Subject: Rolling tool cabinet for repair shops

Hello,

We supply garages and small repair shops. Their mechanics walk too far for tools and have nowhere to work beside the car. We want a rolling tool cabinet: a workbench on castors, with drawers, a cupboard with a shelf, and a worktop. We expect to sell 2,000 a year. It is a mid-priced product, so cost matters, but it must feel solid.

With the drawers shut and the castors in line with the cabinet, it may be 1,450 mm long and 550 mm deep, handles included. The working surface should be at least 1,100 x 430 mm, at a height between 800 and 1,050 mm. Empty, it must stay under 100 kg, the limit of our delivery service.

Every drawer has to carry 40 kg of tools and open by at least 350 mm. The drawers must take tools 600 mm long, and one must take power tools standing 180 mm high. The cupboard should take cases 300 mm wide and 250 mm high, with 15 kg on the shelf. The top must carry 125 kg spread over it.

One person pushes it from one end, with up to 200 kg of contents, over concrete with joints where one wheel may lose contact. It should hold its line, and stay put when parked. One drawer, fully open with its 40 kg, must not tip an otherwise empty cabinet.

One turn of a key should lock all the drawers. A drawer that isn't quite shut must not be left unlocked unnoticed, and a locked one should resist a 200 N tug. The cupboard locks too.

The shops are damp and unheated. The outside gets knocked, and is wiped with solvent and brake cleaner. The worktop must not scratch the parts laid on it.

Regards,
Purchasing

The designer's answer:

## What the loads come to

- A drawer of about 6 kg with 40 kg of tools hangs 46 kg on its slides.
- On the move, 200 kg of contents and a body of about 96 kg put 296 kg on the wheels. If the cabinet rocks on one diagonal, two castors take about 148 kg each. With 60% on one of them, it is 178 kg.
- An open drawer brings its load far ahead of the wheels. Tipping therefore governs the stance as much as strength does.

## Dividing the length

| Choice | Taken | Alternative, and why it loses |
|---|---|---|
| Storage | drawers on the right, cupboard on the left | Full-width drawers over a cupboard would be about 1,130 mm wide on 400 mm slides, 2.8 times the slide length. Mine are 1.7 times. |
| Drawer travel | full extension, 400 mm | Three-quarter extension opens only 300 mm. |
| Wheels | two fixed, two braked swivels at the handle end | Four swivels let the far end wander. |
| Skin | brushed stainless 430 | Paint chips, and solvents attack it. 304 costs more, and a magnetic catch can't hold on it. |
| Locking | one bar behind all the drawers | A lock on each drawer needs four turns. |

The partition leaves a drawer bay 704.2 mm wide. The trays are 678.3 mm wide outside, so 600 mm tools lie flat. The cupboard keeps about 350 mm clear with its door open.

The drawer fronts share eight units of 81 mm as 1 : 2 : 2 : 3. With 3 mm gaps they are 78, 159, 159 and 240 mm high. The deepest drawer has 202 mm of clear height at its tightest place, at the rear.

## Carrying drawers wider than they are long

A 400 mm ball slide rated at 68 kg a pair loses about a quarter under such a wide drawer: 68 × 0.75 = 51 kg. That leaves 45 kg for tools. The deep drawer is the easiest to overfill, so it gets two pairs.

These slides need 12.7 to 13.2 mm a side, and I give them 12.95 mm. A folded flange can't be relied on to hold that. Both slide walls therefore have tabs in their own plane, which stand in slots of the floor and back and set the bay width with no bend between.

The trays are 0.8 mm sheet with hemmed rims, two ribs under the floor and a folded back. Each drawer front is two pans nested into a closed box 19 mm thick, so no weld touches the show face.

## Getting the load to the floor

The walls stand on a 1.5 mm floor, and the floor on two 2.5 mm channels that carry the castors. When the swivels trail inward, their wheels stand 78 mm inboard of the right inner wall. 1,750 N × 78 mm = 137 N·m then twists the channel. Its web and base run on to the front sill and the floor's back flange and are welded to both.

The fixed castors need no room to turn, so they stand 185 mm each side of the middle, against 167 mm for the swivels.

## One key, four drawers

The key turns a 6 mm rod that runs to the back. Its crank, of 15 mm radius, lowers a hooked bar by 15 × (cos 10° − cos 80°) = 12.2 mm. It pushes for about the first half, and the bar's weight does the rest. The first 3 mm is clearance, so each hook goes 9.2 mm into a window in its drawer's back.

- A drawer up to 4 mm short of home still locks. If a hook's tip lands on the edge of one further out, the key stalls and the user notices.
- The hooks slope at 30°, so an open drawer latches when it is pushed home after locking.
- Unlocked, the crank rests 10° past top centre, where the bar's weight can't turn it.

## A top that moves

The worktop is 38 mm beech, 1,219 x 483 mm. Wood is kind to parts and can be sanded again, but it swells across its width. The front row of screws sits in round holes. The rear row has slots 16 mm long, which give a 4.8 mm screw 5.6 mm each way. Beech swells about 0.3% for each percent of moisture, so over the 380 mm between the rows that covers some 5% either way. For damp shops the panel must therefore be fitted at about 12% moisture, not kiln-dry.

## Materials and processes at 2,000 a year

This volume suits laser cutting and a press brake; it doesn't repay stamping dies for more than two dozen different sheet pieces.

| Pieces | Material | Process, and what it asks |
|---|---|---|
| Body, trays, fronts, shelf | stainless 430, 0.8 mm; floor, lock guide and rod bearing 1.5, channels 2.5 | laser cut, folded, welded; inside radius of one thickness, corner reliefs |
| Door | stainless 430, 1.2 mm | laser cut, folded |
| Stiffeners, tray ribs | stainless 430, 0.8 mm | roll formed; constant section |
| Lock bar; lock rod | mild steel S235, zinc plated | laser cut and folded; wire bent |
| Ballast | mild steel S235, zinc plated | flat bar 50 x 20 mm, sawn to 890 mm |
| Handle | stainless 304 tube 30 x 1.5 mm | bent on a mandrel, flanges welded, polished |
| Pulls | aluminium 6063-T6 | extruded, sawn, drilled, anodised |
| Pull caps | TPE | injection moulded; draft |
| Worktop | beech | glued panel, routed, drilled, varnished |
| Liners | foam | die cut |
| Badge, warning plate | aluminium 6063-T6 | extruded flat bar, punched to length, anodised, printed before the layer is sealed |

Where the right end closes a double wall, no spot-welding gun can reach behind. Those laps get plug-weld holes.

Bought parts are the slides, castors (125 mm wheels, 200 kg each), two locks keyed alike, a magnetic catch, plastic bushes, pins and fasteners.

## Order of assembly

1. Weld the channels to the floor. Stand the two slide walls in their slots, add back, ends and top rail, and weld.
2. Glue in the left stiffeners, and the ballast under the floor, then rivet in the shelf and the cabinet rails.
3. Fit lock, rod and bar while the top is open.
4. Hang the door on its two pins, then screw the worktop on from below.
5. Push in the finished drawers.
6. Bolt on handle and castors, and try the lock.

## Check against the brief

| Target | Verdict |
|---|---|
| 1,450 x 550 mm | met: 1,291.5 mm long, 489 mm deep over the pulls |
| Working surface and height | met: 1,219 x 483 mm, at 937 mm |
| Under 100 kg | to be weighed; estimate about 96 kg with its ballast, before the interlock |
| 40 kg a drawer | slides not shown yet: 46 kg on 51 kg, and their maker must confirm the quarter taken off; trays and walls to be tested |
| 350 mm travel | met: 400 mm |
| Tools 600 mm long, 180 mm high | met: 669 mm between the tails of the slides' rivets, and 202 mm |
| Cases 300 x 250 mm | met: about 350 mm wide, 291 mm over the shelf's rim |
| 15 kg on the shelf | to be tested; designed for 200 N, against 147 N |
| 125 kg on the top | to be tested; designed for 1,500 N, against 1,226 N |
| 200 kg rolling, one wheel off | castors met, 178 of 200 kg; body to be tested |
| One person pushes it, holds its line, stays parked | end handle, two fixed wheels, two brakes; to be tested |
| No tipping with 40 kg | one drawer to be tested, 44 kg by estimate in the worst castor position; interlock against a second one **missed** |
| One key turn, no drawer missed | met: 90°, hooks 9.2 mm deep; a drawer too far out to stall the key stands 9 mm or more proud, and shows |
| 200 N tug | to be tested |
| Cupboard locks | met: cam lock, same key |
| Damp, solvents, knocks | stainless skin, anodised badge; to be tested |
| Top doesn't scratch parts | met: varnished wood, screwed from below |
| Mid price, solid feel | not costed, to be priced before release; feel to be judged on a prototype |

**Tipping.** The load of an open drawer lies 401 mm ahead of the body's middle. With the swivels trailing outward along the cabinet, the tipping line under the drawers lies 173 mm ahead, and I estimate that 47 kg would tip it without ballast. With the front swivel trailing rearward the line is only 146 mm ahead, and 35 to 40 kg might do it. An interlock alone wouldn't help, since one drawer is enough. Ballast or a deeper body does, but both add mass to an estimate near the limit. So a 7 kg steel bar is glued under the floor's rear edge, 200 mm behind the middle. One drawer then needs (35 × 255 + 7 × 346) / 255 = 44 kg to tip it in the worst position, which a tipping test must confirm. Drawers stopped at 355 mm would need 54 kg, but the slides have no stop there; one has to be worked out if the test falls short.

Two full drawers can still tip it, so before release an interlock must let out only one at a time. How an opening drawer holds the other three shut, beside the lock bar and within the 4 kg left under the limit, has still to be worked out, and the model doesn't have it. A warning plate on the top rail doesn't replace it, but says: pedals outward, one drawer at a time, fill the cabinet evenly.

**Lock bar.** Its guide slots leave strips of 3.3 mm, and the top hook sits beside one. The tug test should start there. If dirt keeps the bar from falling, the hooks sit only about 3.5 mm deep. The tug has to be tried at that depth as well; if they slip, the bar needs a spring to pull it down.

**Corrosion.** 430 resists road salt less well than 304, and the castors and the ballast are only zinc plated. A salt spray test must settle whether the skin has to be 304 after all, with another strike for the catch, and the zinc thicker.

**Solvents.** Acetone, found in many brake cleaners, dissolves ABS, so the badge and the warning plate are anodised aluminium. Ink on top of the anodising would wipe off, so it goes into the open layer, which is then sealed. Acetone softens many varnishes too, so a resistant one has still to be chosen for the worktop. The varnish, the print, the adhesive and the TPE caps need a soak test.

design.py (build123d, millimetres) builds the pieces and their assembly, and ends with product, the parts list, where each made piece names the folder of its shop programs. Its other words: bodies: what moves as one, the first standing still; joins: how the copies of a body hold; joints: a tree, each at 0 in the pose drawn; stops: copies that meet at the end of a range; loops: pins that close a linkage; rolls: how it runs on the floor; order: each copy with the way it comes from, and how far; show: about six seconds of the product at work; along: threaded on before the wire is fixed; carries: the load of its use; yearly: how many are made in a year; spec: the ratings, loads, sizes and flows of such a product. Part 1 of 2:

FILE: design.py
"""Rolling tool cabinet: a welded stainless body on four castors, four drawers, a cupboard and a wooden top."""

from math import asin, cos, degrees, radians, sin, tan

from build123d import *


# Sheet; every bend has an inside radius of one thickness
T, DOOR_T, FLOOR_T, PLATE_T = 0.8, 1.2, 1.5, 2.5
LAP = 25  # flanges that are spot welded
RELIEF = 1  # slit beside a flange, and how far it reaches past the bend
NOTCH = 2 * T + RELIEF
HEM = 3.5  # edges that hands meet are turned back
GAP = 3  # round door and drawer fronts

# Body
SIDE, FRONT, BACK = 606, -230, 230
CASTOR_H, SILL, RAIL, UNIT = 170, 30, 48, 81
Z_FLOOR = CASTOR_H + SILL
Z_RAIL = Z_FLOOR + 8 * UNIT + GAP
Z_TOP = Z_RAIL + RAIL
POST, POST_DEEP, SILL_LIP = 38, 32, 11
X_POST = SIDE - POST
X_PARTITION, MULLION, DOOR_STOP = -137, 30, 8
X_WALL = X_POST - T
Y_BACK = BACK - 2 * T  # inner face of the back
RAIL_TOP, BACK_TOP, LIP = 42, 70, 19  # flanges under the worktop
Y_LIP = BACK - T - BACK_TOP
Y_WALL, Y_FOOT = FRONT + 14, 185  # front edge of the inner wall; ends of the walls' foot flanges
X_WALLS = (X_PARTITION - T / 2, X_WALL + T / 2)
KEY, KEY_SLOT, Y_KEYS, RAIL_KEY = 14, T + 0.3, (-200, 200), 8  # tabs of the two walls, in slots of floor, back and rail
Z_KEY, Y_RAIL_KEY = Z_RAIL - KEY / 2, FRONT + 10
PLUG_WELD, Z_PLUG_WELDS = 6, range(230, 831, 100)  # holes to weld through, where a lap is shut in behind
STIFFENER_L, STIFFENER_DEEP, STIFFENER_FOOT = 675, POST - T, 22
Z_STIFFENER = Z_FLOOR + GAP + STIFFENER_L / 2
SHELF_L, SHELF_RIM, SHELF_RIVET, SHELF_HOLE, SHELF_PLAY, Y_SHELF = 426, 30, 12, 5, 0.5, -200
SHELF_W = X_POST + X_PARTITION - T - STIFFENER_DEEP - 2 * SHELF_PLAY
BADGE_W, BADGE_H, BADGE_T, BADGE_R, X_BADGE = 92, 30, 2, 1.5, 513
WARNING_W, X_WARNING = 160, 215  # above the drawers
BALLAST_L, BALLAST_W, BALLAST_T, Y_BALLAST = 890, 50, 20, 200  # 7 kg between the castor channels, against tipping

# Worktop
TOP_L, TOP_W, TOP_T, OVERHANG, EASE = 1219, 483, 38, 22, 1.5
Y_TOP = FRONT - OVERHANG + TOP_W / 2
TOP_SCREWS, Y_TOP_SCREWS = [200 * (i - 2.5) for i in range(6)], (-200, 180)
TOP_PILOT, TOP_PILOT_DEEP, TOP_HOLE, TOP_SLOT = 3.4, 27, 5.5, 16
RECESS_D, RECESS_DEEP = 14, 3  # over the head of the door's upper pin

# Drawers, from the top: height in units, how far each is out, and how far its middle rails are out
DRAWERS = [(1, 168, 127), (2, 233, 147), (2, 298, 120), (3, 349, 150)]
Z_DRAWERS = [Z_RAIL - UNIT * sum(d[0] for d in DRAWERS[:i + 1]) for i in range(4)]
PAN = 19  # depth of the fronts
FRONT_W = X_POST - X_PARTITION - 2 * GAP
X_FRONT, X_TRAY = (X_POST + X_PARTITION) / 2, (X_WALL + X_PARTITION) / 2
TRAY_UP, TRAY_DOWN, RIM = 8, 2, 8  # the tray's floor and rim, from the front's edges
TRAY_L, TAB, STRIKER, STRIKER_DOWN, STRIKER_LIP = 439, 15, 32, 15, 10
Y_TRAY = PAN + NOTCH  # where rims and ribs begin
NEST_PLAY, DRIVER_HOLE = 0.2, 10  # of the inner front in its front; the way to the pull's screws
RIB_W, RIB_PITCH = 24, 230
LINER_T, LINER_R = 2, 3

# Slides: 45 x 400, three rails of 1.5 mm steel, full extension
SLIDE_L, SLIDE_H, SLIDE_DEEP, SLIDE_T, SLIDE_HOLE = 400, 45, 12.7, 1.5, 4.5
MIDDLE_H, MIDDLE_BACK, MIDDLE_WEB, INNER_H, BALL, BALL_Z = 36, 12, 3.4, 27, 3.5, 7.6
BEAD_W, BUFFER_L, BUFFER_NOSE, BUFFER_PEG, PORT_L, X_PORT = 19, 15, 9.5, 4, 24, -86
CABINET_HOLES, DRAWER_HOLES = (37, 197, 357), (35, 200, 365)
SLIDE_BACK, SLIDE_PAIR = 45, 125  # behind the front; between the two slides of the deep drawer
SLIDE_ROOM = 12.95  # a slide takes 12.7 to 13.2; its drawer rail is drawn filling the room
TRAY_W = X_WALL - X_PARTITION - 2 * SLIDE_ROOM
RIVET_L, RIVET_HOLE = 6, 4.2  # blind rivet 4 x 6

# Pulls
PULL_OUT, PULL_H, PULL_WAIST, PULL_LAND, PULL_WALL, PULL_BASE = 27, 19, 8, 8, 2, 4.5
PULL_R, PULL_L, PULL_DOWN, PULL_PITCH = 3.5, 680, 17, 200
PULL_PILOT, PULL_HOLE = 3.4, 4.5
CAP_T, CAP_LIP = 2, 0.8
CAP_FREE = 0.6  # off the front, as room for the mark of the gate
PLUG_L, PLUG_WALL, PLUG_GRIP, DRAFT = 7, 1.5, 0.3, 0.6
PLUG_LEAD, PLUG_LEAN = 2, 14

# Door
DOOR_W, DOOR_H = X_POST + X_PARTITION - MULLION - 2 * GAP, Z_RAIL - Z_FLOOR - 2 * GAP
X_DOOR, Z_DOOR, DOOR_DEEP = GAP - X_POST + DOOR_W / 2, Z_FLOOR + GAP, 18.5
X_DOOR_PULL, DOOR_PULL_L = -226, 620
X_PIVOT, Y_PIVOT, DOOR_SWING = -550, FRONT + 10, 123.8
X_DOOR_LOCK, Z_DOOR_LOCK = X_PARTITION - MULLION - GAP - 20, Z_DOOR + DOOR_H / 2
PIVOT_D, PIVOT_HOLE, UPPER_PIN_L, LOWER_PIN_L = 6, 6.3, 60, 22  # clevis pins ISO 2341
BUSH_D, BUSH_L, BUSH_FLANGE, BUSH_T = 8, 4, 12, 1  # flanged plastic bush 6 x 8 x 4, in the door and on the lock bar
CATCH_L, CATCH_W, CATCH_H, CATCH_EAR, CATCH_PROUD, CATCH_SCREWS = 46, 14, 13, 3, 0.8, (-17.5, 17.5)  # magnetic catch 46 x 14
Y_CATCH_SCREW, M3_HOLE = (CATCH_W + CATCH_PROUD) / 2, 3.4  # from its poles
Z_CATCH, STRIKE_W, STRIKE_H = Z_DOOR_LOCK - 50, 19, 30  # it pulls on a tongue of the door stop, as 430 is magnetic

# Locks: the standard 19 mm barrel, 16 across its flats
LOCK_D, LOCK_FLAT, LOCK_L, PLUG_D, LOCK_TURN = 19, 16, 20, 13, 90
BEZEL, DOOR_BEZEL = 5, 2.5
Z_LOCK = Z_TOP - RAIL / 2
ROD_D, ROD_R, CRANK, CRANK_BEND, PAST_CENTRE = 6, 9, 15, 45, 10
Y_ROD, Y_CRANK, Y_ROD_END, SOCKET, PIN_D = FRONT + LOCK_L + 2, 175, 208, 12, 2.5
BEARING_W, BEARING_H, BEARING_R, BEARING_EDGE, BEARING_HOLE = 48, 32, 3, 8, 6.3
BEARING_RIVETS, Z_BEARING_RIVET = (-15, 15), Z_TOP - 11
X_BAR, BAR_W, Z_BAR = 31, 15, 400
Y_BAR = Y_BACK - 1 - BAR_W / 2
Z_BAR_SCREWS = (425, 630, 835)
SLEEVE_D, SLEEVE_L, WASHER_T, M4_HOLE = 6, BUSH_L, 1, 4.3  # the bar slides on three bushes, each on a sleeve
BAR_SLOT, OVERTRAVEL = BUSH_D + 0.4, 2
Z_FORK = Z_LOCK + CRANK * cos(radians(PAST_CENTRE)) + ROD_D / 2  # the edge that lies on the crank
X_LOCKED = CRANK * sin(radians(LOCK_TURN - PAST_CENTRE))  # where the crank stands when locked
X_FORK, Y_FORK, FORK_ARM, FORK_FOOT, FORK_PLAY, RELIEF_PLAY = -8, 199, 3.5, 8, 0.4, 0.8
STROKE = CRANK * (cos(radians(PAST_CENTRE)) - cos(radians(LOCK_TURN - PAST_CENTRE)))
WINDOW_L, WINDOW_W, WINDOW_LAND = 23, 10, 4.5
TOOTH, TOOTH_TIP, TOOTH_PLAY, HOOK_H, RAMP_H, RAMP_ANGLE = 11, 1, 4, 21, 13, 30
X_GUIDE, GUIDE_LIP = X_BAR + (PLATE_T - SLEEVE_L - BUSH_T) / 2, 9

# Handle
TUBE_D, TUBE_WALL, TUBE_R, HANDLE_OUT = 30, 1.5, 48, 57
Y_HANDLE, Z_HANDLE, HANDLE_SCREWS = 162, Z_TOP - 71, 52
FLANGE_D, EAR_D, M6_HOLE = 36, 18, 7
NUT_HOLE, NUT_CLEAR, NUT_HEAD = 9, 9.6, 1.5  # M6 rivet nut
Z_HANDLE_SCREWS = (Z_HANDLE - HANDLE_SCREWS / 2, Z_HANDLE + HANDLE_SCREWS / 2)

# Castors: plate 100 x 85, four M8 bolts at 80 x 60
X_CASTOR, Y_CASTOR, CHANNEL_W, CHANNEL_LAP = 527, 167, 112, 17
Y_FIXED = 185  # the two at the far end don't swivel, and stand as far apart as the body allows
Y_CHANNEL_END = Y_BACK - FLOOR_T - 1.4  # the laps end at the floor's bend
BUTT_H, WELD_GAP = 21, 0.5  # ends of the swivels' channel, welded to the sill and the floor's back flange
WELD_NUT_HOLE, WELD_NUT_PILOT, WELD_NUT_H = 10.5, 0.9, 6.5  # DIN 929 M8
CASTOR_BOLTS, CASTOR_HOLE, CASTOR_T = (60, 80), 9, 4
WHEEL_D, WHEEL_W, HUB_D, FORK_W, TRAIL, AXLE_D, RACE_D, RACE_H = 125, 46, 92, 52, 37, 10, 64, 14
AXLE, PEDAL_PIVOT = (TRAIL, 0, WHEEL_D / 2 - CASTOR_H), (58, 0, -34)

UP, DOWN, BEHIND = (Align.CENTER, Align.CENTER, Align.MIN), (Align.CENTER, Align.CENTER, Align.MAX), (Align.MAX, Align.CENTER, Align.MIN)


def front_height(units):
    return units * UNIT - GAP


def slide_heights(units):
    """The slides of one drawer side, above the lower edge of its front."""
    return [front_height(units) / 2 + dz for dz in ((SLIDE_PAIR / 2, -SLIDE_PAIR / 2) if units == 3 else (0,))]


def striker_height(units):
    return front_height(units) - TRAY_DOWN - STRIKER_DOWN


SLIDE_ROWS = [(i, Z_DRAWERS[i] + z) for i, d in enumerate(DRAWERS) for z in slide_heights(d[0])]
PULL_SCREWS = [PULL_PITCH * (i - 1.5) for i in range(4)]
DOOR_PULL_SCREWS = [-PULL_PITCH * 1.25, 0, PULL_PITCH * 1.25]


# ---- Features that the sheet pieces share

def section_plane(axis, at):
    """The plane square to an axis at a coordinate; it is drawn on as y z, x z or x y."""
    return {"x": Plane.YZ.offset(at), "y": Plane.XZ.offset(-at), "z": Plane.XY.offset(at)}[axis]


def folded(axis, start, end, *corners, t=T, hems=False):
    """Sheet folded square at the corners, from start to end along an axis. The metal lies left of the line; hems turn in at both its ends."""
    points = [Vector(c) for c in corners]
    half = [(b - a).normalized().rotate(Axis.Z, 90) * t / 2 for a, b in zip(points, points[1:])]
    middle = [p + a + b for p, a, b in zip(points, [Vector()] + half, half + [Vector()])]
    with BuildPart() as sheet:
        with BuildSketch(section_plane(axis, (start + end) / 2)):
            with BuildLine():
                FilletPolyline(*middle, radius=1.5 * t)
                for tip, corner, root in (middle[:3], middle[:-4:-1]) if hems else ():
                    out, turned_back = (tip - corner).normalized(), tip + (root - corner).normalized() * 3 * t
                    TangentArc(tip, turned_back, tangent=out)
                    Line(turned_back, turned_back - out * HEM)
            trace(line_width=t)
        extrude(amount=(end - start) / 2, both=True)
    return sheet.part


def cutters(axis, at, shape, places, depth=2 * PLATE_T):
    """Cut-outs of one shape, or round holes of one diameter, through the sheet that lies at a coordinate."""
    with BuildPart() as cut:
        with BuildSketch(section_plane(axis, at)):
            with Locations(*places):
                add(shape) if isinstance(shape, Sketch) else Circle(shape / 2)
        extrude(amount=depth / 2, both=True)
    return cut.part


def lock_hole():
    with BuildSketch() as hole:
        Circle(LOCK_D / 2 + 0.1)
        Rectangle(LOCK_FLAT + 0.2, 2 * LOCK_D, mode=Mode.INTERSECT)
    return hole.sketch


def oblong(width, length, radius=0):
    with BuildSketch() as hole:
        Rectangle(width, length)
        if radius:
            fillet(hole.vertices(), radius)
    return hole.sketch


def pan(width, height, deep, t=T, hems=False):
    """A face on y = 0, standing on z = 0, with four flanges folded back."""
    x, corner = width / 2, 4.5 * t if hems else 2 * t
    with BuildPart() as sheet:
        add(folded("z", corner, height - corner, (-x, deep), (-x, 0), (x, 0), (x, deep), t=t, hems=hems))
        add(folded("x", corner - x, x - corner, (deep, height), (0, height), (0, 0), (deep, 0), t=t, hems=hems))
    return sheet.part


def slide_wall():
    """A wall that carries slides, its face on x = 0. Tabs in its own plane set the width of the drawer bay, with no bend between."""
    with BuildPart() as wall:
        add(folded("z", Z_FLOOR, Z_KEY - KEY, (LAP, Y_BACK), (0, Y_BACK), (0, Y_WALL)))
        with BuildSketch(Plane.YZ):
            with Locations((Y_WALL, Z_RAIL)):
                Rectangle(Y_BACK - NOTCH - Y_WALL, 2 * KEY, align=(Align.MIN, Align.MAX))
            with Locations((Y_BACK + T, Z_KEY)):
                Rectangle(KEY, KEY, align=(Align.MAX, Align.CENTER))
            with Locations(*[(y, Z_FLOOR) for y in Y_KEYS]):
                Rectangle(KEY, 2 * FLOOR_T)
        extrude(amount=T)
        add(cutters("x", 0, oblong(2 * (Y_FOOT + RELIEF), 2 * NOTCH), [(0, Z_FLOOR)]), mode=Mode.SUBTRACT)
        add(folded("y", -Y_FOOT, Y_FOOT, (0, Z_RAIL), (0, Z_FLOOR), (LAP, Z_FLOOR)))
        add(cutters("x", 0, RIVET_HOLE, [(FRONT + SLIDE_BACK + y, z) for _, z in SLIDE_ROWS for y in CABINET_HOLES]), mode=Mode.SUBTRACT)
    return wall.part


# ---- Body

def make_floor():
    x, sill, bend = SIDE - T, X_POST + 2 * T - 0.2, 2 * FLOOR_T
    left, right = CHANNEL_W / 2 + CHANNEL_LAP - X_CASTOR, X_CASTOR - CHANNEL_W / 2 - WELD_GAP  # the sill's lip runs between the castor channels
    with BuildPart() as floor:
        add(folded("y", FRONT + bend + RELIEF, Y_BACK - bend, (x, CASTOR_H), (x, Z_FLOOR), (-x, Z_FLOOR), (-x, CASTOR_H), t=FLOOR_T))
        add(folded("x", bend - x, x - bend, (Y_BACK, CASTOR_H), (Y_BACK, Z_FLOOR), (0, Z_FLOOR), t=FLOOR_T))
        add(folded("x", -sill, sill, (0, Z_FLOOR), (FRONT, Z_FLOOR), (FRONT, CASTOR_H), t=FLOOR_T))
        add(cutters("y", FRONT, oblong(right - left + 2 * FLOOR_T, 2 * (bend + RELIEF)), [((left + right) / 2, CASTOR_H)]), mode=Mode.SUBTRACT)
        add(folded("x", left, right, (0, Z_FLOOR), (FRONT, Z_FLOOR), (FRONT, CASTOR_H), (FRONT + SILL_LIP, CASTOR_H), t=FLOOR_T))
        add(cutters("z", Z_FLOOR, PIVOT_HOLE, [(X_PIVOT, Y_PIVOT)]), mode=Mode.SUBTRACT)
        add(cutters("z", Z_FLOOR, oblong(KEY_SLOT, KEY + 2), [(x, y) for x in X_WALLS for y in Y_KEYS]), mode=Mode.SUBTRACT)
    return floor.part


def make_castor_channel(y=Y_CASTOR, bolts=CASTOR_BOLTS, front=FRONT + SILL_LIP + 1, butts=True):
    x, z = CHANNEL_W / 2, SILL - FLOOR_T - PLATE_T
    with BuildPart() as channel:
        add(folded("y", front, Y_CHANNEL_END, (-x - CHANNEL_LAP, z), (-x, z), (-x, 0), (x, 0), (x, z), (x + CHANNEL_LAP, z), t=PLATE_T))
        if butts:  # webs and base run on to sill and back flange, which take the twist of the trailing wheels
            add(folded("y", FRONT + FLOOR_T + WELD_GAP, Y_BACK - FLOOR_T - WELD_GAP, (-x, BUTT_H), (-x, 0), (x, 0), (x, BUTT_H), t=PLATE_T))
        with Locations((0, -y), (0, y)), GridLocations(*bolts, 2, 2):
            Hole(WELD_NUT_HOLE / 2)
    return channel.part


def make_fixed_castor_channel():
    return make_castor_channel(Y_FIXED, CASTOR_BOLTS[::-1], -Y_CHANNEL_END, butts=False)


def end_panel():
    """The right end: a post in front, a flange round the back and one under the worktop."""
    y0, y1, x = FRONT + POST_DEEP + RELIEF, Y_LIP - GAP, X_POST + 2 * T
    with BuildPart() as end:
        add(folded("z", CASTOR_H, Z_TOP, (x, FRONT), (SIDE, FRONT), (SIDE, BACK), (SIDE - LAP, BACK)))
        add(cutters("x", SIDE, oblong(y1 - y0 + 2 * RELIEF, 2 * NOTCH), [((y0 + y1) / 2, Z_TOP)]), mode=Mode.SUBTRACT)
        add(cutters("y", FRONT, oblong(2 * RELIEF, RELIEF), [(x, Z_FLOOR - RELIEF / 2)]), mode=Mode.SUBTRACT)
        add(folded("y", y0, y1, (SIDE, Z_RAIL), (SIDE, Z_TOP), (SIDE - LAP, Z_TOP)))
        add(folded("z", Z_FLOOR, Z_TOP, (X_POST, FRONT + POST_DEEP), (X_POST, FRONT), (x + RELIEF, FRONT)))
    return end.part


def make_left_end():
    with BuildPart() as end:
        add(end_panel())
        mirror(about=Plane.YZ, mode=Mode.REPLACE)
    return end.part


def make_right_end():
    with BuildPart() as end:
        add(end_panel())
        add(cutters("x", SIDE, NUT_HOLE, [(y, z) for y in (-Y_HANDLE, Y_HANDLE) for z in Z_HANDLE_SCREWS]), mode=Mode.SUBTRACT)
        add(cutters("y", BACK, PLUG_WELD, [(SIDE - LAP / 2, z) for z in Z_PLUG_WELDS]), mode=Mode.SUBTRACT)
    return end.part


def make_back():
    x, y = SIDE - 2 * T, BACK - T
    with BuildPart() as back:
        add(folded("x", -x, x, (y, CASTOR_H), (y, Z_TOP), (Y_LIP, Z_TOP), (Y_LIP, Z_TOP - LIP)))
        add(cutters("z", Z_TOP, oblong(TOP_HOLE, TOP_SLOT, 2.5), [(x, Y_TOP_SCREWS[1]) for x in TOP_SCREWS]), mode=Mode.SUBTRACT)  # the wood swells along these
        add(cutters("y", Y_LIP, RIVET_HOLE, [(x, Z_BEARING_RIVET) for x in BEARING_RIVETS]), mode=Mode.SUBTRACT)
        add(cutters("y", BACK, oblong(KEY_SLOT, KEY + 2), [(x, Z_KEY) for x in X_WALLS]), mode=Mode.SUBTRACT)
    return back.part


def make_top_rail():
    with BuildPart() as rail:
        add(folded("x", -X_POST, X_POST, (FRONT + RAIL_TOP, Z_TOP), (FRONT, Z_TOP), (FRONT, Z_RAIL), (FRONT + PAN, Z_RAIL)))
        add(cutters("y", FRONT, lock_hole(), [(0, Z_LOCK)]), mode=Mode.SUBTRACT)
        add(cutters("z", Z_TOP, TOP_HOLE, [(x, Y_TOP_SCREWS[0]) for x in TOP_SCREWS]), mode=Mode.SUBTRACT)
        add(cutters("z", Z_LOCK, PIVOT_HOLE, [(X_PIVOT, Y_PIVOT)], RAIL), mode=Mode.SUBTRACT)
        add(cutters("z", Z_RAIL, oblong(KEY_SLOT, RAIL_KEY + 1), [(X_WALLS[0], Y_RAIL_KEY)]), mode=Mode.SUBTRACT)
    return rail.part


def make_partition():
    x, post, stop = X_PARTITION, X_PARTITION - MULLION, FRONT + DOOR_DEEP
    with BuildPart() as wall:
        add(slide_wall())
        mirror(about=Plane.YZ.offset(x / 2), mode=Mode.REPLACE)
        add(folded("z", Z_FLOOR, Z_RAIL, (post - DOOR_STOP, stop), (post, stop), (post, FRONT), (x, FRONT), (x, Y_WALL)))  # mullion and door stop
        with BuildSketch(section_plane("y", stop)), Locations((post - DOOR_STOP, Z_CATCH)):
            Trapezoid(STRIKE_H + 2 * (STRIKE_W - DOOR_STOP), STRIKE_W - DOOR_STOP, 45, rotation=90, align=(Align.CENTER, Align.MIN))
        extrude(amount=-T)
        add(folded("y", FRONT + RAIL_TOP + GAP, Y_LIP - GAP, (x, Z_RAIL), (x, Z_TOP), (x - LAP, Z_TOP)))
        add(cutters("x", X_WALLS[0], oblong(RAIL_KEY, 2 * FLOOR_T), [(Y_RAIL_KEY, Z_RAIL)], T))
    return wall.part


def make_inner_wall():
    with BuildPart() as wall:
        add(Pos(X_WALL, 0, 0) * slide_wall())
        add(cutters("x", X_WALL, PLUG_WELD, [((Y_WALL + FRONT + POST_DEEP) / 2, z) for z in Z_PLUG_WELDS]), mode=Mode.SUBTRACT)
    return wall.part

def make_stiffener():
    """A Z section: one flange is fast to a wall, the other carries the shelf or backs the handle."""
    x, y = STIFFENER_DEEP, LAP / 2
    with BuildPart() as z_bar:
        add(folded("z", -STIFFENER_L / 2, STIFFENER_L / 2, (T, -y - STIFFENER_FOOT), (T, -y - T), (x, -y - T), (x, y)))
        add(cutters("x", x, RIVET_HOLE, [(0, 0)]), mode=Mode.SUBTRACT)
        add(cutters("x", x, NUT_CLEAR, [(0, s * (z - Z_STIFFENER)) for z in Z_HANDLE_SCREWS for s in (-1, 1)]), mode=Mode.SUBTRACT)
    return z_bar.part


def make_shelf():
    """A tray: its hemmed rim keeps small things on."""
    with BuildPart() as shelf:
        add(pan(SHELF_W, SHELF_L, SHELF_RIM, hems=True))
        add(cutters("x", 0, SHELF_HOLE, [(SHELF_RIVET, y - Y_SHELF) for y in (-Y_HANDLE, Y_HANDLE)], SHELF_W), mode=Mode.SUBTRACT)
    return shelf.part


def make_badge(width=BADGE_W):
    with BuildPart() as badge:
        with BuildSketch():
            RectangleRounded(width, BADGE_H, BADGE_R)
        extrude(amount=BADGE_T)
    return badge.part


def make_warning_plate():
    return make_badge(WARNING_W)


def make_ballast():
    with BuildPart() as ballast:
        Box(BALLAST_L, BALLAST_W, BALLAST_T, align=DOWN)
    return ballast.part

def make_worktop():
    with BuildPart() as top:
        with Locations((0, Y_TOP)):
            Box(TOP_L, TOP_W, TOP_T, align=UP)
        chamfer(top.edges().group_by(Axis.Z)[-1], EASE)
        with Locations(*[(x, y) for x in TOP_SCREWS for y in Y_TOP_SCREWS]):
            Cylinder(TOP_PILOT / 2, TOP_PILOT_DEEP, align=UP, mode=Mode.SUBTRACT)
        with Locations((X_PIVOT, Y_PIVOT)):
            Cylinder(RECESS_D / 2, RECESS_DEEP, align=UP, mode=Mode.SUBTRACT)
    return top.part


# ---- Drawers: y = 0 is the face of the front, z = 0 its lower edge

def make_front(units):
    h = front_height(units)
    with BuildPart() as front:
        add(pan(FRONT_W, h, PAN))
        add(cutters("y", 0, PULL_HOLE, [(x, h - PULL_DOWN) for x in PULL_SCREWS]), mode=Mode.SUBTRACT)
    return front.part


def make_inner_front(units):
    """The drawer's own front wall, turned to nest in the front: it takes the tray's spot welds and backs the edges of the front's flanges."""
    h = front_height(units) - 2 * T - NEST_PLAY
    with BuildPart() as wall:
        add(pan(FRONT_W - 2 * (T + NEST_PLAY), h, PAN - 2.5 * T))
        add(cutters("y", 0, DRIVER_HOLE, [(x, h + T - PULL_DOWN) for x in PULL_SCREWS]), mode=Mode.SUBTRACT)
    return wall.part


def make_tray(units):
    x, top = TRAY_W / 2, front_height(units) - TRAY_DOWN
    rim = x + RIM - 2 * T
    with BuildPart() as tray:
        add(folded("y", Y_TRAY, TRAY_L, (-rim, top - T), (-x, top - T), (-x, TRAY_UP), (x, TRAY_UP), (x, top - T), (rim, top - T), hems=True))
        add(folded("x", TAB + RELIEF - x, x - TAB - RELIEF, (PAN, TRAY_UP + TAB), (PAN, TRAY_UP), (2 * PAN, TRAY_UP)))  # lip and tabs, welded to the inner front
        add(folded("z", TRAY_UP + NOTCH, top - NOTCH, (x - TAB, PAN), (x, PAN), (x, 2 * PAN)))
        add(folded("z", TRAY_UP + NOTCH, top - NOTCH, (-x, 2 * PAN), (-x, PAN), (TAB - x, PAN)))
        add(cutters("x", 0, RIVET_HOLE, [(SLIDE_BACK + y, z) for y in DRAWER_HOLES for z in slide_heights(units)], TRAY_W), mode=Mode.SUBTRACT)
    return tray.part


def make_tray_back(units):
    """A pan in the end of the tray, open toward it; the lock bar hooks into the window of its top flange, which a lip stiffens."""
    x, h = TRAY_W / 2 - 3 * T, striker_height(units) - TRAY_UP - T
    with BuildPart() as back:
        add(pan(TRAY_W - 2 * T, h, TAB))
        add(folded("x", -x, x, (STRIKER, h - STRIKER_LIP), (STRIKER, h), (TAB, h)))
        add(cutters("z", h, oblong(WINDOW_W, WINDOW_L, T), [(X_TRAY - X_BAR - PLATE_T / 2, WINDOW_LAND + WINDOW_L / 2)]), mode=Mode.SUBTRACT)
    return back.part


def make_tray_rib():
    x, z = RIB_W / 2, TRAY_UP - T
    with BuildPart() as rib:
        add(folded("y", Y_TRAY, TRAY_L, (-x - TAB, z), (-x, z), (-x, T), (x, T), (x, z), (x + TAB, z)))
    return rib.part


def make_liner():
    with BuildPart() as liner:
        with BuildSketch():
            RectangleRounded(TRAY_W - 6 * T, TRAY_L - TAB - T - Y_TRAY, LINER_R)
        extrude(amount=LINER_T)
    return liner.part


# ---- Pulls: x stands out from the front, z runs along the pull

def pull_lobes(grow):
    """Two lobes with a waist between them for the fingers, before the corners are rounded."""
    half = [(0, PULL_H / 2), (PULL_LAND, PULL_H / 2), (PULL_OUT / 2, PULL_WAIST / 2), (PULL_OUT - PULL_LAND, PULL_H / 2), (PULL_OUT, PULL_H / 2)]
    with BuildSketch() as lobes:
        Polygon(*[(x, -y) for x, y in half], *reversed(half), align=None)
        if grow:
            offset(amount=grow, kind=Kind.INTERSECTION)
    return lobes.sketch


def pull_hollows(grow=0):
    with BuildSketch() as hollows:
        add(pull_lobes(-PULL_WALL))
        Rectangle(2 * PULL_BASE, PULL_H, mode=Mode.SUBTRACT)  # the base is thick for the screws
        with Locations((PULL_OUT / 2, 0)):
            Rectangle(PULL_WALL, PULL_H, mode=Mode.SUBTRACT)
        if grow:
            offset(amount=grow, kind=Kind.INTERSECTION)
        fillet(hollows.vertices(), max(PULL_R - PULL_WALL + grow, 0.5))
    return hollows.sketch


def pull_section():
    with BuildSketch() as section:
        add(pull_lobes(0))
        fillet(section.vertices(), PULL_R)
        add(pull_hollows(), mode=Mode.SUBTRACT)
    return section.sketch


def make_pull(length=PULL_L, screws=PULL_SCREWS):
    with BuildPart() as pull:
        extrude(pull_section(), length / 2, both=True)
        add(cutters("x", PULL_BASE / 2, PULL_PILOT, [(0, z) for z in screws]), mode=Mode.SUBTRACT)
    return pull.part


def make_door_pull():
    return make_pull(DOOR_PULL_L, DOOR_PULL_SCREWS)


def make_pull_cap():
    with BuildPart() as cap:
        with BuildSketch() as cover:
            add(pull_lobes(CAP_LIP))
            with Locations((CAP_FREE, 0)):
                Rectangle(PULL_OUT, 2 * PULL_H, align=(Align.MAX, Align.CENTER), mode=Mode.SUBTRACT)
            fillet(cover.vertices(), PULL_R)
        extrude(amount=CAP_T)
        with BuildSketch():  # two soft hollow plugs, which the profile squeezes
            add(pull_hollows(PLUG_GRIP))
        extrude(amount=-PLUG_L, taper=DRAFT)
        extrude(cap.faces().group_by(Axis.Z)[0], PLUG_LEAD, taper=PLUG_LEAN)
        with BuildSketch():
            add(pull_hollows(PLUG_GRIP - PLUG_WALL))
        extrude(amount=-PLUG_L - PLUG_LEAD, taper=-DRAFT, mode=Mode.SUBTRACT)
        fillet([e for floor in cap.faces().filter_by(Plane.XY).group_by(Axis.Z)[-2].sort_by(SortBy.AREA)[:2] for e in floor.edges()], PLUG_WALL / 4)
    return cap.part


# ---- Door, lock works and handle

def make_door():
    with BuildPart() as door:
        add(pan(DOOR_W, DOOR_H, DOOR_DEEP, DOOR_T))
        add(cutters("y", 0, PULL_HOLE, [(X_DOOR_PULL - X_DOOR, DOOR_H / 2 + z) for z in DOOR_PULL_SCREWS]), mode=Mode.SUBTRACT)
        add(cutters("y", 0, lock_hole(), [(X_DOOR_LOCK - X_DOOR, DOOR_H / 2)]), mode=Mode.SUBTRACT)
        add(cutters("z", DOOR_H / 2, BUSH_D, [(X_PIVOT - X_DOOR, Y_PIVOT - FRONT)], DOOR_H), mode=Mode.SUBTRACT)
        add(cutters("x", DOOR_W / 2, M3_HOLE, [(DOOR_DEEP - Y_CATCH_SCREW, Z_CATCH - Z_DOOR + z) for z in CATCH_SCREWS]), mode=Mode.SUBTRACT)
    return door.part


def make_lock_rod():
    """It runs along y; the crank at its rear end stands up along z. The cross hole is turned, so that the crank rests past centre."""
    with BuildPart() as rod:
        with BuildLine(Plane.YZ):
            FilletPolyline((Y_ROD, 0), (Y_CRANK, 0), (Y_CRANK + CRANK / tan(radians(CRANK_BEND)), CRANK), (Y_ROD_END, CRANK), radius=ROD_R)
        with BuildSketch(section_plane("y", Y_ROD)):
            Circle(ROD_D / 2)
        sweep()
        with Locations(Pos(0, Y_ROD + SOCKET / 2) * Rot(0, PAST_CENTRE, 0)):
            Hole(PIN_D / 2)
    return rod.part


def make_rod_bearing():
    with BuildPart() as plate:
        with BuildSketch():
            with Locations((0, Z_BEARING_RIVET - Z_LOCK + BEARING_EDGE)):
                RectangleRounded(BEARING_W, BEARING_H, BEARING_R, align=(Align.CENTER, Align.MAX))
            Circle(BEARING_HOLE / 2, mode=Mode.SUBTRACT)
            with Locations(*[(x, Z_BEARING_RIVET - Z_LOCK) for x in BEARING_RIVETS]):
                Circle(RIVET_HOLE / 2, mode=Mode.SUBTRACT)
        extrude(amount=FLOOR_T)
    return plate.part


def make_lock_bar():
    """A hook stands over each drawer's window. The crank drives the fork at its head both ways, so the key stalls if a hook
    lands on a drawer that is ajar. Once locked the crank stands over a relief: a drawer pushed home lifts the bar by its ramp, and latches."""
    x, front, rear = X_BAR + PLATE_T, Y_BAR - BAR_W / 2, Y_BAR + BAR_W / 2
    y = FRONT + TRAY_L - WINDOW_LAND - TOOTH_PLAY  # the tooth's rear face
    nose = y - TOOTH_TIP - RAMP_H / tan(radians(RAMP_ANGLE))
    mouth = ROD_D + FORK_PLAY
    with BuildPart() as bar:
        add(folded("z", Z_FORK - mouth - STROKE - FORK_FOOT, Z_FORK + FORK_ARM, (X_FORK, Y_FORK), (x, Y_FORK), (x, rear), t=PLATE_T))
        with BuildSketch(section_plane("y", Y_FORK)), Locations((X_LOCKED, Z_FORK)):
            Rectangle(2 * CRANK, mouth, align=(Align.MAX, Align.MAX))
            Rectangle(ROD_D + 2 * RELIEF_PLAY, mouth + STROKE, align=(Align.CENTER, Align.MAX))
        extrude(amount=-PLATE_T, mode=Mode.SUBTRACT)
        with BuildSketch(section_plane("x", X_BAR)):
            with Locations((Y_BAR, Z_BAR)):
                Rectangle(BAR_W, Z_FORK - Z_BAR, align=(Align.CENTER, Align.MIN))
            with Locations(*[(0, z + striker_height(d[0]) + GAP) for z, d in zip(Z_DRAWERS, DRAWERS)]):
                Polygon((front, TOOTH), (front, HOOK_H), (nose, HOOK_H), (nose, RAMP_H), (y - TOOTH_TIP, 0), (y, 0), (y, TOOTH), align=None)
            with Locations(*[(Y_BAR, z + STROKE / 2) for z in Z_BAR_SCREWS]):
                SlotCenterToCenter(STROKE + 2 * OVERTRAVEL, BAR_SLOT, rotation=90, mode=Mode.SUBTRACT)
        extrude(amount=PLATE_T)
    return bar.part


def make_bar_guide():
    """A channel welded up the whole back and to the floor: it carries a pull on a locked drawer."""
    y = 2 * Y_BAR - Y_BACK
    with BuildPart() as guide:
        add(folded("z", Z_FLOOR, Z_TOP - GAP, (X_GUIDE - GUIDE_LIP, y), (X_GUIDE, y), (X_GUIDE, Y_BACK), (X_GUIDE - LAP, Y_BACK), t=FLOOR_T))
        add(cutters("x", X_GUIDE, M4_HOLE, [(Y_BAR, z) for z in Z_BAR_SCREWS]), mode=Mode.SUBTRACT)
    return guide.part


def make_handle():
    with BuildPart() as handle:
        with BuildLine():
            FilletPolyline((0, -Y_HANDLE), (HANDLE_OUT, -Y_HANDLE), (HANDLE_OUT, Y_HANDLE), (0, Y_HANDLE), radius=TUBE_R)
        with BuildSketch(Plane.YZ):
            with Locations((-Y_HANDLE, 0)):
                Circle(TUBE_D / 2)
                Circle(TUBE_D / 2 - TUBE_WALL, mode=Mode.SUBTRACT)
        sweep()
    return handle.part


def make_handle_flange():
    ear, waist, y = EAR_D / 2, FLANGE_D / 2, HANDLE_SCREWS / 2
    lean = Vector(1, 0).rotate(Axis.Z, degrees(asin((waist - ear) / y)))
    with BuildPart() as flange:
        with BuildSketch():
            Circle(waist)
            with Locations((0, y), (0, -y)):
                Circle(ear)
            for s in (-1, 1):
                a, b = lean * waist, lean * ear + Vector(0, y)
                Polygon(*[(u * p.X, s * p.Y) for u, p in ((1, a), (1, b), (-1, b), (-1, a))][::s], align=None)
            with Locations((0, y), (0, -y), (0, 0)):  # two screws, and the tube's vent
                Circle(M6_HOLE / 2, mode=Mode.SUBTRACT)
        extrude(amount=PLATE_T)
    return flange.part


# ---- Bought: slides (the back lies on z = 0, the drawer opens to +x)

def channel(height, web, lip, front, back):
    with BuildPart() as rail:
        with BuildSketch(Plane.YZ.offset(back)):
            with Locations((0, (web + lip) / 2)):
                Rectangle(height, abs(lip - web))
            with Locations((0, (web + lip) / 2 + (SLIDE_T if web < lip else -SLIDE_T))):
                Rectangle(height - 2 * SLIDE_T, abs(lip - web), mode=Mode.SUBTRACT)
        extrude(amount=front - back)
        fillet(rail.edges().filter_by(Axis.X).group_by(Axis.Z)[0 if web < lip else -1], SLIDE_T)
    return rail.part


def ball_rows(outer, inner, x, length, play=0):
    y = (outer + inner - 2 * SLIDE_T) / 4
    return cutters("x", x, BALL + play, [(-y, BALL_Z), (y, BALL_Z)], length)


def make_cabinet_rail():
    with BuildPart() as rail:
        add(channel(SLIDE_H, 0, SLIDE_DEEP - 1.8, 0, -SLIDE_L))
        add(ball_rows(SLIDE_H, MIDDLE_H, -SLIDE_L / 2, SLIDE_L, 0.1), mode=Mode.SUBTRACT)
        with Locations((SLIDE_T / 2 - SLIDE_L, 0)):
            Box(SLIDE_T, SLIDE_H / 3, SLIDE_DEEP - 3, align=UP)  # the stop at the back
        with Locations(*[(-x, 0) for x in CABINET_HOLES]):
            Hole(SLIDE_HOLE / 2)
    return rail.part


def make_middle_rail():
    length = SLIDE_L - SLIDE_T - MIDDLE_BACK
    with BuildPart() as rail:
        add(channel(MIDDLE_H, MIDDLE_WEB, SLIDE_DEEP - 1.4, -MIDDLE_BACK, SLIDE_T - SLIDE_L))
        with Locations((-MIDDLE_BACK, 0, MIDDLE_WEB)):  # a bead stiffens its web
            Box(length, BEAD_W + 2 * SLIDE_T, 2 * SLIDE_T, align=BEHIND)
            Box(length, BEAD_W, SLIDE_T, align=BEHIND, mode=Mode.SUBTRACT)
        add(cutters("z", MIDDLE_WEB, BUFFER_PEG, [(-MIDDLE_BACK - x, 0) for x in (BUFFER_L / 2, BUFFER_L + 2 * BUFFER_PEG)], SLIDE_DEEP), mode=Mode.SUBTRACT)
        add(cutters("z", MIDDLE_WEB, oblong(PORT_L, BEAD_W - 3, 2), [(X_PORT, 0)], SLIDE_DEEP), mode=Mode.SUBTRACT)
        add(ball_rows(SLIDE_H, MIDDLE_H, -0.75 * SLIDE_L, 0.4 * SLIDE_L))
        add(ball_rows(MIDDLE_H, INNER_H, -0.3 * SLIDE_L, 0.4 * SLIDE_L))
        with Locations(*[(-x, 0, MIDDLE_WEB) for x in CABINET_HOLES[1:]]):
            Hole(5)  # lets the cabinet's rivets through
    return rail.part


def make_slide_buffer():
    """A pad with a hollowed rear end in the middle rail's bead, and a nose that leads the drawer rail in."""
    with BuildPart() as buffer:
        with BuildSketch(Plane.XY.offset(MIDDLE_WEB + SLIDE_T)), Locations((-MIDDLE_BACK, 0)):
            RectangleRounded(BUFFER_L + 2, BEAD_W, 2, align=(Align.MAX, Align.CENTER))
            with Locations((-BUFFER_L - 12, 0)):
                Circle(12, mode=Mode.SUBTRACT)
        extrude(amount=-2 * SLIDE_T)
        with Locations((-MIDDLE_BACK - BUFFER_L / 2, 0, MIDDLE_WEB)):
            Cylinder(BUFFER_PEG / 2, 2 * SLIDE_T, align=UP)
        with BuildSketch(Plane.XZ), Locations((-MIDDLE_BACK, MIDDLE_WEB)):
            Polygon((-2, 0), (2, 0), (2, 3), (BUFFER_NOSE, 4.5), (BUFFER_NOSE, 6), (0, 6), (0, SLIDE_T), (-2, SLIDE_T), align=None)
        extrude(amount=BEAD_W / 2, both=True)
    return buffer.part


def make_drawer_rail():
    with BuildPart() as rail:
        add(channel(INNER_H, SLIDE_ROOM, 5.2, 0, SLIDE_T - SLIDE_L))
        with Locations((-SLIDE_T / 2, 0, SLIDE_ROOM)):
            Box(SLIDE_T, INNER_H - 6, 7.5, align=DOWN)  # the stop in front
        add(ball_rows(MIDDLE_H, INNER_H, -SLIDE_L / 2, SLIDE_L, 0.1), mode=Mode.SUBTRACT)
        with Locations(*[(-x, 0, SLIDE_ROOM) for x in DRAWER_HOLES]):
            Hole(SLIDE_HOLE / 2)
        with BuildSketch(Plane.XY.offset(SLIDE_ROOM)):  # slots for other fixings
            for x in DRAWER_HOLES[:2]:
                with Locations((-x - 14, 0)):
                    SlotOverall(10, SLIDE_HOLE, rotation=90)
                with Locations((-x + 16, 0)):
                    SlotOverall(10, SLIDE_HOLE)
        extrude(amount=-SLIDE_T, mode=Mode.SUBTRACT)
    return rail.part


# ---- Bought: castors (the plate's top on z = 0, the wheel trails to +x)

def top_plate():
    with BuildPart() as plate:
        with BuildSketch():
            RectangleRounded(85, 100, 8)
            with GridLocations(*CASTOR_BOLTS, 2, 2):
                Circle(CASTOR_HOLE / 2, mode=Mode.SUBTRACT)
        extrude(amount=-CASTOR_T)
    return plate.part


def make_castor_plate():
    with BuildPart() as plate:
        add(top_plate())
        Cylinder(RACE_D / 2 - 2, RACE_H / 2 + 2, align=DOWN)  # upper race
        Cylinder(6, RACE_H + CASTOR_T + 0.1, align=DOWN)  # king pin and its head
        with Locations((0, 0, -RACE_H - CASTOR_T - 0.1)):
            Cylinder(10, 3, align=DOWN)
    return plate.part


def axle():
    y = FORK_W / 2 + CASTOR_T
    with BuildPart() as bolt:
        add(cutters("y", 0, AXLE_D, [(0, AXLE[2])], 2 * y + 18))
        for s in (-1, 1):  # head and nut
            with BuildSketch(section_plane("y", s * (y + 3.5))), Locations((0, AXLE[2])):
                RegularPolygon(8, 6, major_radius=False)
            extrude(amount=3.5, both=True)
    return bolt.part


def make_fixed_castor_bracket():
    y, z = FORK_W / 2 + CASTOR_T, AXLE[2] - 18
    with BuildPart() as bracket:
        with BuildSketch(Plane.XZ) as side:
            Polygon((-28, 0), (-20, z), (20, z), (28, 0), align=None)
            fillet(side.vertices().group_by(Axis.Y)[0], 15)
        extrude(amount=y, both=True)
        Box(WHEEL_D, FORK_W, CASTOR_H, align=DOWN, mode=Mode.SUBTRACT)
        add(Rot(0, 0, 90) * top_plate())
        add(axle())
    return bracket.part

def make_castor_fork():
    (ax, _, az), (px, _, pz), r = AXLE, PEDAL_PIVOT, RACE_D / 2
    y, z = FORK_W / 2 + CASTOR_T, -RACE_H
    with BuildPart() as fork:
        add(folded("x", -r, px + 20, (y, -CASTOR_H), (y, z), (-y, z), (-y, -CASTOR_H), t=CASTOR_T))
        with BuildSketch(Plane.XZ) as side:
            Polygon((-r, z), (-r, z - 15), (ax - 26, az - 18), (ax + 22, az - 18), (ax + 4, pz - 18), (px + 7, pz - 12), (px + 7, pz + 6), (r + 6, pz + 8), (r, z), align=None)
            fillet(side.vertices().group_by(Axis.Y)[0], 15)
            fillet(side.vertices().group_by(Axis.X)[-1], 6)
            with Locations((2, -45), (10, -70)):
                Circle(4, mode=Mode.SUBTRACT)
        extrude(amount=y, both=True, mode=Mode.INTERSECT)
        with Locations((r, 0)):
            Box(RACE_D, FORK_W, CASTOR_H, align=(Align.MIN, Align.CENTER, Align.CENTER), mode=Mode.SUBTRACT)  # open over the brake
        with Locations((0, 0, z)):
            Cylinder(r - 2, RACE_H / 2 - 2, align=UP)  # lower race
        Cylinder(6.1, RACE_D, mode=Mode.SUBTRACT)
        add(Pos(ax, 0, 0) * axle())
        add(cutters("y", 0, 6, [(px, pz)], 2 * y + 8))  # the pedal's rivet
    return fork.part


def make_castor_hub():
    with BuildPart() as hub:
        with BuildSketch():
            Circle(HUB_D / 2)
            Circle(HUB_D / 2 - 6, mode=Mode.SUBTRACT)
            with PolarLocations(HUB_D / 4 + 2, 5):
                for s in (-1, 1):
                    with Locations((0, 6 * s)):
                        Rectangle(HUB_D / 2 - 13, 4, rotation=12 * s)
        extrude(amount=WHEEL_W / 2 - 2, both=True)
        Cylinder(15, FORK_W - 0.4)
        Hole(AXLE_D / 2 + 0.1)
    return hub.part


def make_castor_tyre():
    with BuildPart() as tyre:
        Cylinder(WHEEL_D / 2, WHEEL_W)
        fillet(tyre.edges().filter_by(GeomType.CIRCLE), 15)
        Hole(HUB_D / 2 + 0.02)
    return tyre.part

def make_castor_pedal():
    (px, _, pz), y = PEDAL_PIVOT, FORK_W / 2 + CASTOR_T + PLATE_T + 0.3
    with BuildPart() as pedal:
        for start, end, line in ((-y, y, [(px - 6, pz + 11), (px + 12, pz + 8), (px + 42, pz - 14)]),
                                 (-y, 0, [(px + 38, pz - 11), (px + 46, pz - 17), (px + 58, pz - 34)]),  # trodden to brake
                                 (1, y, [(px + 38, pz - 11), (px + 50, pz - 20), (px + 66, pz - 21)])):  # lifted to free
            with BuildSketch(section_plane("y", (start + end) / 2)):
                with BuildLine():
                    FilletPolyline(*line, radius=6)
                trace(line_width=PLATE_T)
            extrude(amount=(end - start) / 2, both=True)
        for s in (-1, 1):  # cheeks on the rivet
            with BuildSketch(section_plane("y", s * (y - PLATE_T / 2))):
                Polygon((px - 6, pz + 11), (px - 6, pz - 5), (px + 10, pz - 5), (px + 41, pz - 14), (px + 12, pz + 8), align=None)
                with Locations((px, pz)):
                    Circle(3.1, mode=Mode.SUBTRACT)
            extrude(amount=PLATE_T / 2, both=True)
    return pedal.part


# ---- Bought: locks (the panel's face on z = 0, the key goes in from +z) and fasteners

def make_lock_barrel(head):
    with BuildPart() as barrel:
        Cylinder(LOCK_D / 2, LOCK_L, align=DOWN)
        Box(LOCK_FLAT, LOCK_D, 2 * LOCK_L, mode=Mode.INTERSECT)
        Cylinder(11.5, head, align=UP)
        chamfer(barrel.edges().group_by(Axis.Z)[-1], 0.6 * head)
        Hole(PLUG_D / 2 + 0.05)
    return barrel.part


def lock_plug(head):
    with BuildPart() as plug:
        with Locations((0, 0, head)):
            Cylinder(PLUG_D / 2, head + LOCK_L + 0.2, align=DOWN)
            Box(7.8, 2.3, 16.5, align=DOWN, mode=Mode.SUBTRACT)  # keyway
    return plug.part


def make_central_plug():
    with BuildPart() as plug:
        add(lock_plug(BEZEL))
        mouth = FRONT - Y_ROD - SOCKET
        with Locations((0, 0, mouth)):  # the socket for the rod
            Cylinder(7, -mouth - LOCK_L - 0.2, align=UP)
            Cylinder(ROD_D / 2 + 0.1, SOCKET + 0.5, align=UP, mode=Mode.SUBTRACT)
        add(cutters("y", 0, PIN_D, [(0, mouth + SOCKET / 2)], LOCK_D), mode=Mode.SUBTRACT)
    return plug.part


def make_door_cam():
    with BuildPart() as cam:
        with BuildSketch(Plane.XY.offset(-LOCK_L - 0.2)):
            with Locations((13.5, 0)):
                RectangleRounded(43, 16, 5)  # reaches 35
        extrude(amount=-2)
        with BuildSketch(Plane.XY.offset(-LOCK_L - 2.2)):  # the head of its screw
            RegularPolygon(4, 6, major_radius=False)
        extrude(amount=-3.5)
    return cam.part


def hexagon_nut(flats, bore, height):
    with BuildPart() as nut:
        with BuildSketch():
            RegularPolygon(flats / 2, 6, major_radius=False)
            Circle(bore / 2, mode=Mode.SUBTRACT)
        extrude(amount=height)
    return nut.part


def turned(*profile):
    with BuildPart() as piece:
        with BuildSketch(Plane.XZ):
            Polygon(*profile, align=None)
        revolve(axis=Axis.Z)
    return piece.part


def ring(bore, d, height):
    return turned((bore / 2, 0), (d / 2, 0), (d / 2, height), (bore / 2, height))


def make_bush():
    return turned((PIVOT_D / 2 + 0.03, BUSH_T), (BUSH_FLANGE / 2, BUSH_T), (BUSH_FLANGE / 2, 0), (BUSH_D / 2, 0), (BUSH_D / 2, BUSH_T - BUSH_L + 0.5),
                  (BUSH_D / 2 - 0.3, BUSH_T - BUSH_L), (PIVOT_D / 2 + 0.03, BUSH_T - BUSH_L))


def make_pivot_pin(length):
    return turned((0, 2), (4, 2), (5, 1), (5, 0), (PIVOT_D / 2, 0), (PIVOT_D / 2, 2 - length), (PIVOT_D / 2 - 1, -length), (0, -length))


def make_catch_housing():
    """It seats on z = 0, and the poles of its magnet end on y = 0."""
    with BuildPart() as housing:
        with Locations((0, Y_CATCH_SCREW)):
            Box(CATCH_L, CATCH_W - CATCH_PROUD, CATCH_EAR, align=UP)
            fillet(housing.edges().filter_by(Axis.Z), 3)
            Box(24, CATCH_W - CATCH_PROUD, CATCH_H, align=UP)
        with BuildSketch(), Locations(*[(x, Y_CATCH_SCREW) for x in CATCH_SCREWS]):
            SlotOverall(6, 3.5, rotation=90)
        extrude(amount=CATCH_EAR, mode=Mode.SUBTRACT)
        add(make_catch_magnet(), mode=Mode.SUBTRACT)
    return housing.part


def make_catch_magnet():
    with BuildPart() as magnet:
        with Locations((0, 0, CATCH_H / 2)):
            Box(20, CATCH_W - 2.2, 9, align=(Align.CENTER, Align.MIN, Align.CENTER))
            Box(20, 1, 6, mode=Mode.SUBTRACT)  # it lies back between its poles
        with Locations((0, Y_CATCH_SCREW, CATCH_H / 2)):
            Box(22, 3, 9)  # ears, which keep it in the housing
    return magnet.part


def screw(d, length, head, high, socket=0):
    """A round-headed screw with a hexagon socket or a cross recess."""
    with BuildPart() as piece:
        Cylinder(head / 2, high, align=UP)
        fillet(piece.edges().group_by(Axis.Z)[-1], 0.7 * min(high, head / 3))
        Cylinder(d / 2, length, align=DOWN)
        with BuildSketch(Plane.XY.offset(high)):
            if socket:
                RegularPolygon(socket / 2, 6, major_radius=False)
            else:
                Rectangle(d, 1)
                Rectangle(1, d)
        extrude(amount=-0.6 * high, mode=Mode.SUBTRACT)
    return piece.part


def make_blind_rivet(grip):
    return turned((0, 1.7), (1.5, 1.7), (4.2, 0.6), (4.2, 0), (2, 0), (2, -grip), (2.9, -grip), (2.9, -grip - 2), (1.8, -RIVET_L), (0, -RIVET_L))


def make_rivet_nut():
    return turned((3.6, NUT_HEAD), (6.5, NUT_HEAD), (6.5, 0), (4.45, 0), (4.45, -2 * T), (6, -2 * T), (6, -2 * T - 1.5), (4.45, -2 * T - 1.5), (4.45, -11), (3, -11), (3, -4.5), (3.6, -4.5))


def make_weld_nut():
    with BuildPart() as nut:
        add(hexagon_nut(14, 8, WELD_NUT_H - WELD_NUT_PILOT))
        Cylinder(WELD_NUT_HOLE / 2 - 0.05, WELD_NUT_PILOT, align=DOWN)
        Hole(4)
    return nut.part


def make_flange_bolt():
    with BuildPart() as bolt:
        add(turned((0, 2), (6.5, 2), (9, 1.2), (9, 0), (4, 0), (4, -15), (3, -16), (0, -16)))
        with BuildSketch():
            RegularPolygon(6.5, 6, major_radius=False)
        extrude(amount=8.1)
    return bolt.part


def at(x, y, z, up=(0, 0, 1), along=None):
    """A place whose z axis points up, and whose x axis points along."""
    return Plane((x, y, z), x_dir=along or ((0, 1, 0) if up[0] else (1, 0, 0)), z_dir=up).location


PX, NX, PY, NY, PZ, NZ = (1, 0, 0), (-1, 0, 0), (0, 1, 0), (0, -1, 0), (0, 0, 1), (0, 0, -1)

if __name__ == "__main__":
    stiffener, bush = make_stiffener(), make_bush()
    fronts, inner_fronts, trays, backs = ({u: make(u) for u in (1, 2, 3)} for make in (make_front, make_inner_front, make_tray, make_tray_back))
    rib, liner, pull, cap, flange = make_tray_rib(), make_liner(), make_pull(), make_pull_cap(), make_handle_flange()
    cabinet_rail, middle_rail, buffer, drawer_rail = make_cabinet_rail(), make_middle_rail(), make_slide_buffer(), make_drawer_rail()
    plate, fork, hub, tyre, pedal = make_castor_plate(), make_castor_fork(), make_castor_hub(), make_castor_tyre(), make_castor_pedal()
    bracket, catch_screw, catch_nut = make_fixed_castor_bracket(), screw(3, 10, 5.7, 1.65, 2), hexagon_nut(5.5, 3, 4)
    slide_rivet, shelf_rivet, bearing_rivet = (make_blind_rivet(T + t) for t in (SLIDE_T, T + SHELF_PLAY, FLOOR_T))
    rivet_nut, bolt = make_rivet_nut(), make_flange_bolt()
    top_screw, pull_screw, handle_screw = screw(4.8, 25, 9.1, 4), screw(4.2, 9.5, 8, 3.5), screw(6, 16, 10.5, 3.3, 4)
    weld_nut, lock_nut, barrel_nut = make_weld_nut(), hexagon_nut(7, 4, 5), hexagon_nut(22, LOCK_D + 0.1, 3)
    guide_screw, sleeve, washer = screw(4, 16, 7, 4, 3), ring(M4_HOLE, SLEEVE_D, SLEEVE_L), ring(M4_HOLE, 12, WASHER_T)

    drawer = [Pos(X_TRAY, FRONT - d[1], z) for z, d in zip(Z_DRAWERS, DRAWERS)]
    face = [p * Pos(X_FRONT - X_TRAY, 0, 0) for p in drawer]
    inner_front = [p * Pos(0, PAN, T + NEST_PLAY) * Rot(0, 0, 180) for p in face]
    tray_back = [p * Pos(0, TRAY_L, TRAY_UP + T) * Rot(0, 0, 180) for p in drawer]
    pulls = [p * at(0, 0, front_height(d[0]) - PULL_DOWN, PX, NY) for p, d in zip(face, DRAWERS)]
    door_pull = at(X_DOOR_PULL, FRONT, Z_DOOR_LOCK, PZ, NY)
    slides = [(i, at(x, FRONT + SLIDE_BACK, z, up, NY)) for i, z in SLIDE_ROWS for x, up in ((X_PARTITION, PX), (X_WALL, NX))]
    middles = [p * Pos(DRAWERS[i][2], 0, 0) for i, p in slides]
    inners = [p * Pos(DRAWERS[i][1], 0, 0) for i, p in slides]
    fixed, castors = ([Pos(x, s * y, CASTOR_H) for s in (-1, 1)] for x, y in ((-X_CASTOR, Y_FIXED), (X_CASTOR, Y_CASTOR)))
    bolts = [c * p for pair, grid in ((fixed, CASTOR_BOLTS[::-1]), (castors, CASTOR_BOLTS)) for c in pair for p in GridLocations(*grid, 2, 2).local_locations]
    ends = (-Y_HANDLE, Y_HANDLE)
    lock, door_lock = at(0, FRONT, Z_LOCK, NY), at(X_DOOR_LOCK, FRONT, Z_DOOR_LOCK, NY)
    x_flange, x_shelf, z_shelf = SIDE + NUT_HEAD, SHELF_W / 2 + SHELF_PLAY - X_POST, Z_STIFFENER - SHELF_RIVET
    pivot, catch = Pos(X_PIVOT, Y_PIVOT, 0), at(X_DOOR + DOOR_W / 2 - DOOR_T, FRONT + DOOR_DEEP, Z_CATCH, NX, NZ)
    bar_screws = [at(X_GUIDE, Y_BAR, z, PX) for z in Z_BAR_SCREWS]

    assembly = Compound(children=[
        make_floor(),  # Floor-1
        Pos(0, Y_BALLAST, Z_FLOOR - FLOOR_T) * make_ballast(),  # Ballast-1
        Pos(-X_CASTOR, 0, CASTOR_H) * make_fixed_castor_channel(),  # Fixed castor channel-1
        Pos(X_CASTOR, 0, CASTOR_H) * make_castor_channel(),  # Castor channel-1
        *[p * Pos(0, 0, PLATE_T) * weld_nut for p in bolts],  # Weld nut
        make_left_end(),  # Left end-1
        make_right_end(),  # Right end-1
        make_back(),  # Back-1
